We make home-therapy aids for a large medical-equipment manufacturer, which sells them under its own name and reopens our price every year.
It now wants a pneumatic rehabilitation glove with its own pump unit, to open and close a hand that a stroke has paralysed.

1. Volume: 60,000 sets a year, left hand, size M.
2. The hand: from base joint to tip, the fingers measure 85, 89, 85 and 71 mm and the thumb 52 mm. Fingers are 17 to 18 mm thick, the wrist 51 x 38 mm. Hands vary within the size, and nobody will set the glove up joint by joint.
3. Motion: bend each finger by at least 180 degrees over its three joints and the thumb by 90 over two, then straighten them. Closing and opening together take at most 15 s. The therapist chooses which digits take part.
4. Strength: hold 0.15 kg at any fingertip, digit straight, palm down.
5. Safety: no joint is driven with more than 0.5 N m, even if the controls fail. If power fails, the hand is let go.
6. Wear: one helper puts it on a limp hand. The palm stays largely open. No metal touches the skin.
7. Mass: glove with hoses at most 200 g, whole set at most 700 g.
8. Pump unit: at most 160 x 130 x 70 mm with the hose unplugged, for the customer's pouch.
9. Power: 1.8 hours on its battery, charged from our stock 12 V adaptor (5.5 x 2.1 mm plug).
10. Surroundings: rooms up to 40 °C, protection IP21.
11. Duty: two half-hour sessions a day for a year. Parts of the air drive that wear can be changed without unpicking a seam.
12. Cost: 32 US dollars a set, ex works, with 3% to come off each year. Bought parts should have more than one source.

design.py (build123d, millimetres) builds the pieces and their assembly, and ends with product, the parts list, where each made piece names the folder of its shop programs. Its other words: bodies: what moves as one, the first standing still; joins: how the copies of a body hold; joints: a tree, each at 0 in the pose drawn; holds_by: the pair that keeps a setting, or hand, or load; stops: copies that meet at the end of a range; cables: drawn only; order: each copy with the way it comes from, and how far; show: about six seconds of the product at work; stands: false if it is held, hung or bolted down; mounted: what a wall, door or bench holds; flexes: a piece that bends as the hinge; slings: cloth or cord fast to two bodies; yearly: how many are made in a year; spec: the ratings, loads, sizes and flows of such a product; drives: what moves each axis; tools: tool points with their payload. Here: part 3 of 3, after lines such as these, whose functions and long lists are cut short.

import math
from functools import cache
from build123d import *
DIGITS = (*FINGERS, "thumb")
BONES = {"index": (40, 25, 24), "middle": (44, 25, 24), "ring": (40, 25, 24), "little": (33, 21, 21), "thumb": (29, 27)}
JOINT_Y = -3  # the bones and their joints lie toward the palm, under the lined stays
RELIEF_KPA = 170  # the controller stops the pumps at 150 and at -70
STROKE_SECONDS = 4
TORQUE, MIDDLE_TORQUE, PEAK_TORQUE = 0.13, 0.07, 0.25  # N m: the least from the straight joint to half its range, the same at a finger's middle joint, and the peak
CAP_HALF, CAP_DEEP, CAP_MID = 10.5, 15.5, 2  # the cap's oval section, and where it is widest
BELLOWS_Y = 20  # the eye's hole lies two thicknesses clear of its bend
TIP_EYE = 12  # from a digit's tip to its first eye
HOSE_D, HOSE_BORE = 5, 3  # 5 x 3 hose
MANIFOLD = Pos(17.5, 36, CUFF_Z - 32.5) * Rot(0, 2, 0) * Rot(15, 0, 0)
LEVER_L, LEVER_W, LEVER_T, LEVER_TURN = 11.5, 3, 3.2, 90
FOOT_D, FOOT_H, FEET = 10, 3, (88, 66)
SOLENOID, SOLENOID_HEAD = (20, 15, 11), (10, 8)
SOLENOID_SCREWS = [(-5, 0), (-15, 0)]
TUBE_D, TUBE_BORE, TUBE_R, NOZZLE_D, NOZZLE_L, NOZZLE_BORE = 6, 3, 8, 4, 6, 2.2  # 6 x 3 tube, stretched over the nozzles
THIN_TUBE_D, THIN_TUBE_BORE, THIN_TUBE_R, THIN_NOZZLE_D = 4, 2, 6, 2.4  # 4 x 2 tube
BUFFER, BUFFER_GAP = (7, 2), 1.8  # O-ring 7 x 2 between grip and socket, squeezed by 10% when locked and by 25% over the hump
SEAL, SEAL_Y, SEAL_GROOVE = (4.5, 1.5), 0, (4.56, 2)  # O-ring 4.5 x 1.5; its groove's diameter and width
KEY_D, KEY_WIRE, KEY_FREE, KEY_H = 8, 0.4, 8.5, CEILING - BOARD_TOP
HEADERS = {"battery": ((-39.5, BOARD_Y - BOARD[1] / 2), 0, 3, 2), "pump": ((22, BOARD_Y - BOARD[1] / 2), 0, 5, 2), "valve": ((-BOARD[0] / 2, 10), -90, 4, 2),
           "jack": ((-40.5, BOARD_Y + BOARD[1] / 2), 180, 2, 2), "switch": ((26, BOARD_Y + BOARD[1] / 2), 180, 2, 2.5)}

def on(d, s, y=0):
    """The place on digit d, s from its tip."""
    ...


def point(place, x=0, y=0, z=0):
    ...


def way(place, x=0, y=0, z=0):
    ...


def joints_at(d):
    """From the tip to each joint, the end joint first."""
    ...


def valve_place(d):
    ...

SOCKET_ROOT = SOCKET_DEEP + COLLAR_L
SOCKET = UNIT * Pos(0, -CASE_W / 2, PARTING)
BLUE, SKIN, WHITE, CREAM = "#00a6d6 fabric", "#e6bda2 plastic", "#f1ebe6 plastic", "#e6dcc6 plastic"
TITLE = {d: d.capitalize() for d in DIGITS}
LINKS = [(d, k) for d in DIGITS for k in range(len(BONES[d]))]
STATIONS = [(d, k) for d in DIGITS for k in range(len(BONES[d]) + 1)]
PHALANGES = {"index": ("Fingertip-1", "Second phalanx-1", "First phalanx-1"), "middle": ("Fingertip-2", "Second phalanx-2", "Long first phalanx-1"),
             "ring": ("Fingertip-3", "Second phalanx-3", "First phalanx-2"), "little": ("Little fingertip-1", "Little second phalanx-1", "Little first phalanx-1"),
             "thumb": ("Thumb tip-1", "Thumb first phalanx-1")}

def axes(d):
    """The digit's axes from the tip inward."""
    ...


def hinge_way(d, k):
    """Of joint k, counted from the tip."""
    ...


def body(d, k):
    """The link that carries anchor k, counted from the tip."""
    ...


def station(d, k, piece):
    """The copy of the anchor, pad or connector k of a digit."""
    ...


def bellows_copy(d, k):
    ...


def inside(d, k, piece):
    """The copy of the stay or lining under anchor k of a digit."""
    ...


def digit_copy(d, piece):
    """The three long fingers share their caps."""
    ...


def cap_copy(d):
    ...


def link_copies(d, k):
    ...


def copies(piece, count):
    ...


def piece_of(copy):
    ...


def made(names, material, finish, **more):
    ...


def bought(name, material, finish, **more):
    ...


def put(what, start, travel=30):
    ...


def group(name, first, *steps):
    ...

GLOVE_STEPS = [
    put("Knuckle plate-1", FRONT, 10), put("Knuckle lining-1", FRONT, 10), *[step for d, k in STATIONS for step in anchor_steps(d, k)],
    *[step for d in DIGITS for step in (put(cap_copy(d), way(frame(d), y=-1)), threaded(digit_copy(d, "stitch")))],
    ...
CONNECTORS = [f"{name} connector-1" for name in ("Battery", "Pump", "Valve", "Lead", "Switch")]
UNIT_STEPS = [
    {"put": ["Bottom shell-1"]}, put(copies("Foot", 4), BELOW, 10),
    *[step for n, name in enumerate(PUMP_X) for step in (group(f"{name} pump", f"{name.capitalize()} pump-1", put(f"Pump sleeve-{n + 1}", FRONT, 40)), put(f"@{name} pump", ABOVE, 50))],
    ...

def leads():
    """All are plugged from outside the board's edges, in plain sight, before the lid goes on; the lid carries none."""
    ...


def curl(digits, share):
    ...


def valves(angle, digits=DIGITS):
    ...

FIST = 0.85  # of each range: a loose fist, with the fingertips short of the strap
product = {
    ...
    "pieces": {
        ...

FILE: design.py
        **made(["Valve liner"], "rubber NBR", "black rubber"),
        **made(["Key panel"], "PC", "clear", flexible=True),
        **made(["Battery pad", "Pump sleeve"], "foam", "black rubber"),
        **made(["Control board"], "FR4", "green"),
        "Cuff hook patch": bought("nylon hook tape 25 mm, cut 25 long", "fabric", "black fabric"),
        "Strap hook patch": bought("nylon hook tape 20 mm, cut 17.5 square", "fabric", "black fabric"),
        "Binding": bought("binding tape 12 mm, folded", "fabric", "#2a2829 fabric"),

        "Size tag": bought("woven size label 13 mm", "fabric", "#e4e1ea fabric"),
        **{f"{name} stitch": bought(f"black polyester sewing thread, {name.lower()} seam", "fabric", "#0c0c0c fabric") for name in ("Cuff", "Tag", "Top", "Side", "Sleeve")},
        "Box stitch": bought("blue polyester sewing thread, lockstitch", "fabric", "#0b6f9c fabric"),
        **{f"{name} stitch": bought(f"blue polyester sewing thread, {name.lower()} zigzag", "fabric", "#3a8fd0 fabric") for name in ("Finger", "Little", "Thumb")},
        "Wave washer": {"bought": "DIN137 M2"},
        "Air plug seal": {"bought": f"ORING {SEAL[0]}x{SEAL[1]}"},
        "Air plug buffer": bought(f"O-ring {BUFFER[0]} x {BUFFER[1]}, silicone of 50 Shore A", "silicone", "#c9553c plastic"),
        "Foot": {"bought": f"FOOT {FOOT_D}x{FOOT_H}"},
        "Case screw": {"bought": "TAPPING 2.9x13"},
        "Deck screw": {"bought": "TAPPING 2.9x13"},
        "Board screw": {"bought": "TAPPING 2.2x6.5"},
        "Valve screw": {"bought": "ISO7045 M2x4"},
        **{f"{name} hose": bought(f"silicone hose 5 x 3, {name.lower()} length", "silicone", "black rubber", tube=HOSE_D) for name in (*TITLE.values(), "Supply")},
        **{f"{name} tube": bought(f"silicone tube 6 x 3, {name.lower()} length", "silicone", "#e8ecec plastic", tube=TUBE_D) for name in ("Link", "Pressure", "Vacuum", "Valve", "Socket")},
        "Sensor tube": bought("silicone tube 4 x 2", "silicone", "#e8ecec plastic", tube=THIN_TUBE_D),
        "Pressure pump": bought("diaphragm air pump with 370 motor, 7.4 V 5 W, 3 l/min, 200 kPa", "ABS", "#b9bcc0 plastic", grams=62),
        "Vacuum pump": bought("diaphragm vacuum pump with 370 motor, 7.4 V 3 W, 3 l/min, -80 kPa", "ABS", "#b9bcc0 plastic", grams=62),
        "Solenoid valve": bought("three-port solenoid air valve 7.4 V 1.5 W, 200 kPa, holding at a third of its current", "mild steel S235", "zinc steel", grams=16, threads=[
            {"male": False, "d": 2, "pitch": 0.4, "from": [x, y, -SOLENOID[2] / 2], "to": [x, y, 4 - SOLENOID[2] / 2]} for x, y in SOLENOID_SCREWS]),
        "Cross fitting": bought("barbed reducing cross, three 4 mm barbs and one of 2.4", "PP", "white plastic"),
        "Relief valve": bought(f"miniature relief valve {RELIEF_KPA} kPa, 4 mm barb", "ABS", "white plastic", grams=2),
        "Battery": bought("lithium-ion pack 2 x 18650, 7.4 V 2600 mAh, with protection board and thermistor", "PVC", "#2a62b8 plastic", grams=98),
        "Power switch": bought("rocker switch 19 x 13, 6 A", "PA6", "black plastic", grams=4),
        "Charging socket": bought("DC socket 5.5 x 2.1, 12 V 2 A", "PA6", "black plastic", grams=2),
        "Pressure sensor": bought("pressure sensor XGZP6899D, -100 to 200 kPa", "PA6", "black plastic", grams=1),
        "Display": bought("two-digit surface-mount LED display 0.56 inch, HDSM-543B", "PC", "#26282c plastic", grams=2),
        "Key": bought(f"surface-mount touch key spring {KEY_D} x {KEY_FREE} free, tinned wire {KEY_WIRE}", "spring steel", "zinc steel", grams=0.1),
        **{piece_of(copy): bought(f"JST {'PH' if pitch == 2 else 'EH'} side-entry header and plug, {poles} poles", "PA6", "white plastic")
           for copy, (_, _, poles, pitch) in zip(CONNECTORS, HEADERS.values())},
        **{piece_of(copy): bought("the wearer's hand, or the maker's test hand", "silicone", SKIN, prop=True) for copy in ("Hand-1", *(PHALANGES[d][k] for d, k in LINKS))},
    },
    "bodies": {"base": [], **{body(d, k): link_copies(d, k) for d, k in LINKS},
               **{f"{d} lever": [f"Valve plug-{n + 1}"] for n, d in enumerate(DIGITS)}},
    "joins": [
        *[[a + "-1", b + "-1", "sew"] for a, b in (
            ("Cuff thumb side", "Cuff finger side"), ("Cuff thumb side", "Cuff flap"), ("Cuff hook patch", "Cuff flap"), ("Cuff stitch", "Cuff flap"), ("Binding", "Cuff flap"),
            ("Binding", "Cuff thumb side"), ("Binding", "Cuff finger side"), ("Size tag", "Cuff flap"), ("Back panel", "Cuff finger side"), ("Back panel", "Cuff thumb side"),
            ("Palm strap", "Back panel"), ("Strap hook patch", "Palm strap"), ("Box stitch", "Palm strap"), ("Tag stitch", "Size tag"), ("Top stitch", "Cuff flap"),
            ("Side stitch", "Cuff thumb side"), ("Sleeve stitch", "Cuff thumb side"))],
        ["Cuff hook patch-1", "Cuff finger side-1", "sew"], ["Strap hook patch-1", "Cuff flap-1", "sew"],
        *[[digit_copy(d, "stitch"), copy, "sew"] for d in DIGITS for copy in (cap_copy(d), "Back panel-1")],
        *[[inside(d, k, "stay"), station(d, k, "anchor"), "stake"] for d, k in STATIONS],
        *[[lining_copy, stay_copy, "glue"] for lining_copy, stay_copy in dict.fromkeys((inside(d, k, "lining"), inside(d, k, "stay")) for d, k in STATIONS)],
        *[[bellows_copy(d, k), station(d, j, "anchor"), "snap"] for d, k in LINKS for j in (k, k + 1)],
        *[[bellows_copy(d, k), station(d, j, "connector"), "snap"] for d, k in LINKS for j in (k, k + 1)],
        *[[f"{TITLE[d]} hose-1", f"{piece}-{n + 1}", "press"] for n, d in enumerate(DIGITS) for piece in ("Inlet nipple", "Valve body")],
        *[[liner, barrel, "press"] for liner, barrel in zip(copies("Valve liner", len(DIGITS)), copies("Valve body", len(DIGITS)))],
        *[[copy, "Manifold-1", "glue"] for copy in ("End cap-1", "End cap-2", "Inlet barb-1", *copies("Valve body", len(DIGITS)))],
        *[[tube_copy, end, "press"] for tube_copy, *ends in (
            ("Supply hose-1", "Inlet barb-1", "Air plug-1"), ("Pressure tube-1", "Pressure pump-1", "Solenoid valve-1"), ("Vacuum tube-1", "Vacuum pump-1", "Solenoid valve-1"),
            ("Valve tube-1", "Solenoid valve-1", "Solenoid valve-2"), ("Link tube-1", "Solenoid valve-2", "Cross fitting-1"), ("Link tube-2", "Cross fitting-1", "Relief valve-1"),
            ("Socket tube-1", "Cross fitting-1", "Air socket-1"), ("Sensor tube-1", "Cross fitting-1", "Pressure sensor-1")) for end in ends],
        ["Air plug-1", "Air socket-1", "snap"],  # the bayonet's lugs click over their humps
        ["Pump sleeve-1", "Vacuum pump-1", "press"], ["Pump sleeve-2", "Pressure pump-1", "press"], ["Battery pad-1", "Battery-1", "glue"], ["Key panel-1", "Top shell-1", "glue"],
        *[[copy, "Bottom shell-1", "glue"] for copy in copies("Foot", 4)],
        *[[copy, "Control board-1", "solder"] for copy in ("Pressure sensor-1", "Display-1", *copies("Key", 3), *CONNECTORS)],
    ],
    # The pivots are the wearer's joints; the bellows over each unfolds and bows between its two eyes
    # The wearer's thumb also rolls toward the palm at its root, and the wrist and the fingers' spread move; no bellows drives these, and they stay fixed here
    "joints": [
        *[{"name": f"{d} {axes(d)[k][0]}", "type": "hinge", "on": body(d, k + 1), "moves": body(d, k), "at": point(on(d, joints_at(d)[k], JOINT_Y)),
           "axis": hinge_way(d, k), "range": [0, axes(d)[k][1]], "flexes": bellows_copy(d, k)} for d in DIGITS for k in reversed(range(len(BONES[d])))],
        *[{"name": f"{d} valve", "type": "hinge", "on": "base", "moves": f"{d} lever", "at": point(valve_place(d)), "axis": way(MANIFOLD, y=1),
           "range": [0, LEVER_TURN], "holds_by": [f"Valve liner-{n + 1}", f"Valve plug-{n + 1}"]} for n, d in enumerate(DIGITS)],
    ],
    "stops": [{"joint": f"{d} valve", "at": end, "between": [f"Valve plug-{n + 1}", f"Valve body-{n + 1}"]} for n, d in enumerate(DIGITS) for end in (0, LEVER_TURN)],
    # A cap folds and stretches over its end joint; the thread of its seam goes with the fingertip
    "slings": [*[["Back panel-1", "base", body(d, 0)] for d in ("thumb", "little", "index", "ring", "middle")],
               *[[cap_copy(d), body(d, 1), body(d, 0)] for d in DIGITS]],
    # Vacuum folds a bellows up and pulls its joint straight. Under pressure it pushes as a column, clamped in its two eyes; past the rated thrust its crests lean on each other.
    # Over a bent joint it arches away from the finger, in the finger's plane. It closes the hand to a loose fist; the last of a middle joint's range is the wearer's own.
    # The thrust goes by the tight cap, its loop and the seamless strip into the finger, and by the knuckle plate, the cuff and the strap into the hand. The strip lengthens with the finger's back, so it has no tape.
    "drives": [{"joint": f"{d} {axes(d)[k][0]}", "by": [bellows_copy(d, k), station(d, k, "connector")], "rated": MIDDLE_TORQUE if axes(d)[k][0] == "middle" else TORQUE,
                "peak": PEAK_TORQUE, "speed": round(axes(d)[k][1] / STROKE_SECONDS)} for d, k in LINKS],
    "tools": [{"on": cap_copy(d), "at": point(on(d, CAP_HALF, JOINT_Y)), "payload_kg": 0.15} for d in DIGITS],
    # Rails: 7.4 V from the pack through a 2 A fuse and the power switch, 1.2 A, and under 2 A as the controller ramps a pump up; 5 V from it by an AMS1117, 0.1 A, for controller, display and sensor;
    #   12 V at the charging socket feeds an LTC4002 charger ahead of the switch: 1 A to 8.4 V, ended by its own timer and by the pack's thermistor, with the unit on or off.
    # Pressure pump, 0.7 A and 1.8 A stalled, and vacuum pump, 0.4 and 1.2 A: an AO3400A with a flyback diode each, two leads to the five-pole plug at the board's front edge.
    # Changeover valve (pressure or vacuum) and vent valve, 0.2 A each: an AO3400A with a flyback diode each, two leads over the deck to the four-pole plug.
    #   Each is pulled in for 0.1 s and then held by 60% pulses at 31 kHz, with 0.5 W, so that its coil doesn't soften the deck in a long session.
    # The pressure sensor sits on the board, on I2C. The power switch is the stop: it cuts all drives, and the vent valve then lets the air out of every digit whose stopcock is open. The others are open to the room at their stopcocks.
    "cables": leads(),
    # Hoses and tubes are bent to reach their second barb, and the hand goes in with flap and strap open
    "order": [*UNIT_STEPS, group("glove", "Back panel-1", *GLOVE_STEPS), put("@glove", way(MANIFOLD, z=1), 15)],
    "show": [{"move": valves(LEVER_TURN), "seconds": 0.5}, {"move": curl(DIGITS, FIST), "seconds": FIST * STROKE_SECONDS}, {"move": curl(DIGITS, 0), "seconds": FIST * STROKE_SECONDS},
             {"move": valves(0), "seconds": 0.5}],
    "stands": False,
    "mounted": ["Hand-1"],
    # Mass: 426 g of pump unit and an estimated 170 g of glove, without the hand.
    "spec": {"grams": 596, "volts": 7.4, "watts": 8, "run_hours": 1.8, "ip": 21,
             "loads": [*[{"in": copy, "bar": RELIEF_KPA / 100} for copy in ("Manifold-1", "Bellows-1")], {"joint": "little valve", "newtons": 30}],
             "flows": [{"of": "air", "bar": RELIEF_KPA / 100, "in": point(SOCKET, y=SOCKET_ROOT + NOZZLE_L - 1), "out": point(on(d, TIP_EYE - 2, BELLOWS_Y)),
                        "open": valves(LEVER_TURN, [d]), "shut": valves(0, [d]), "bore": 2} for d in DIGITS]},
}
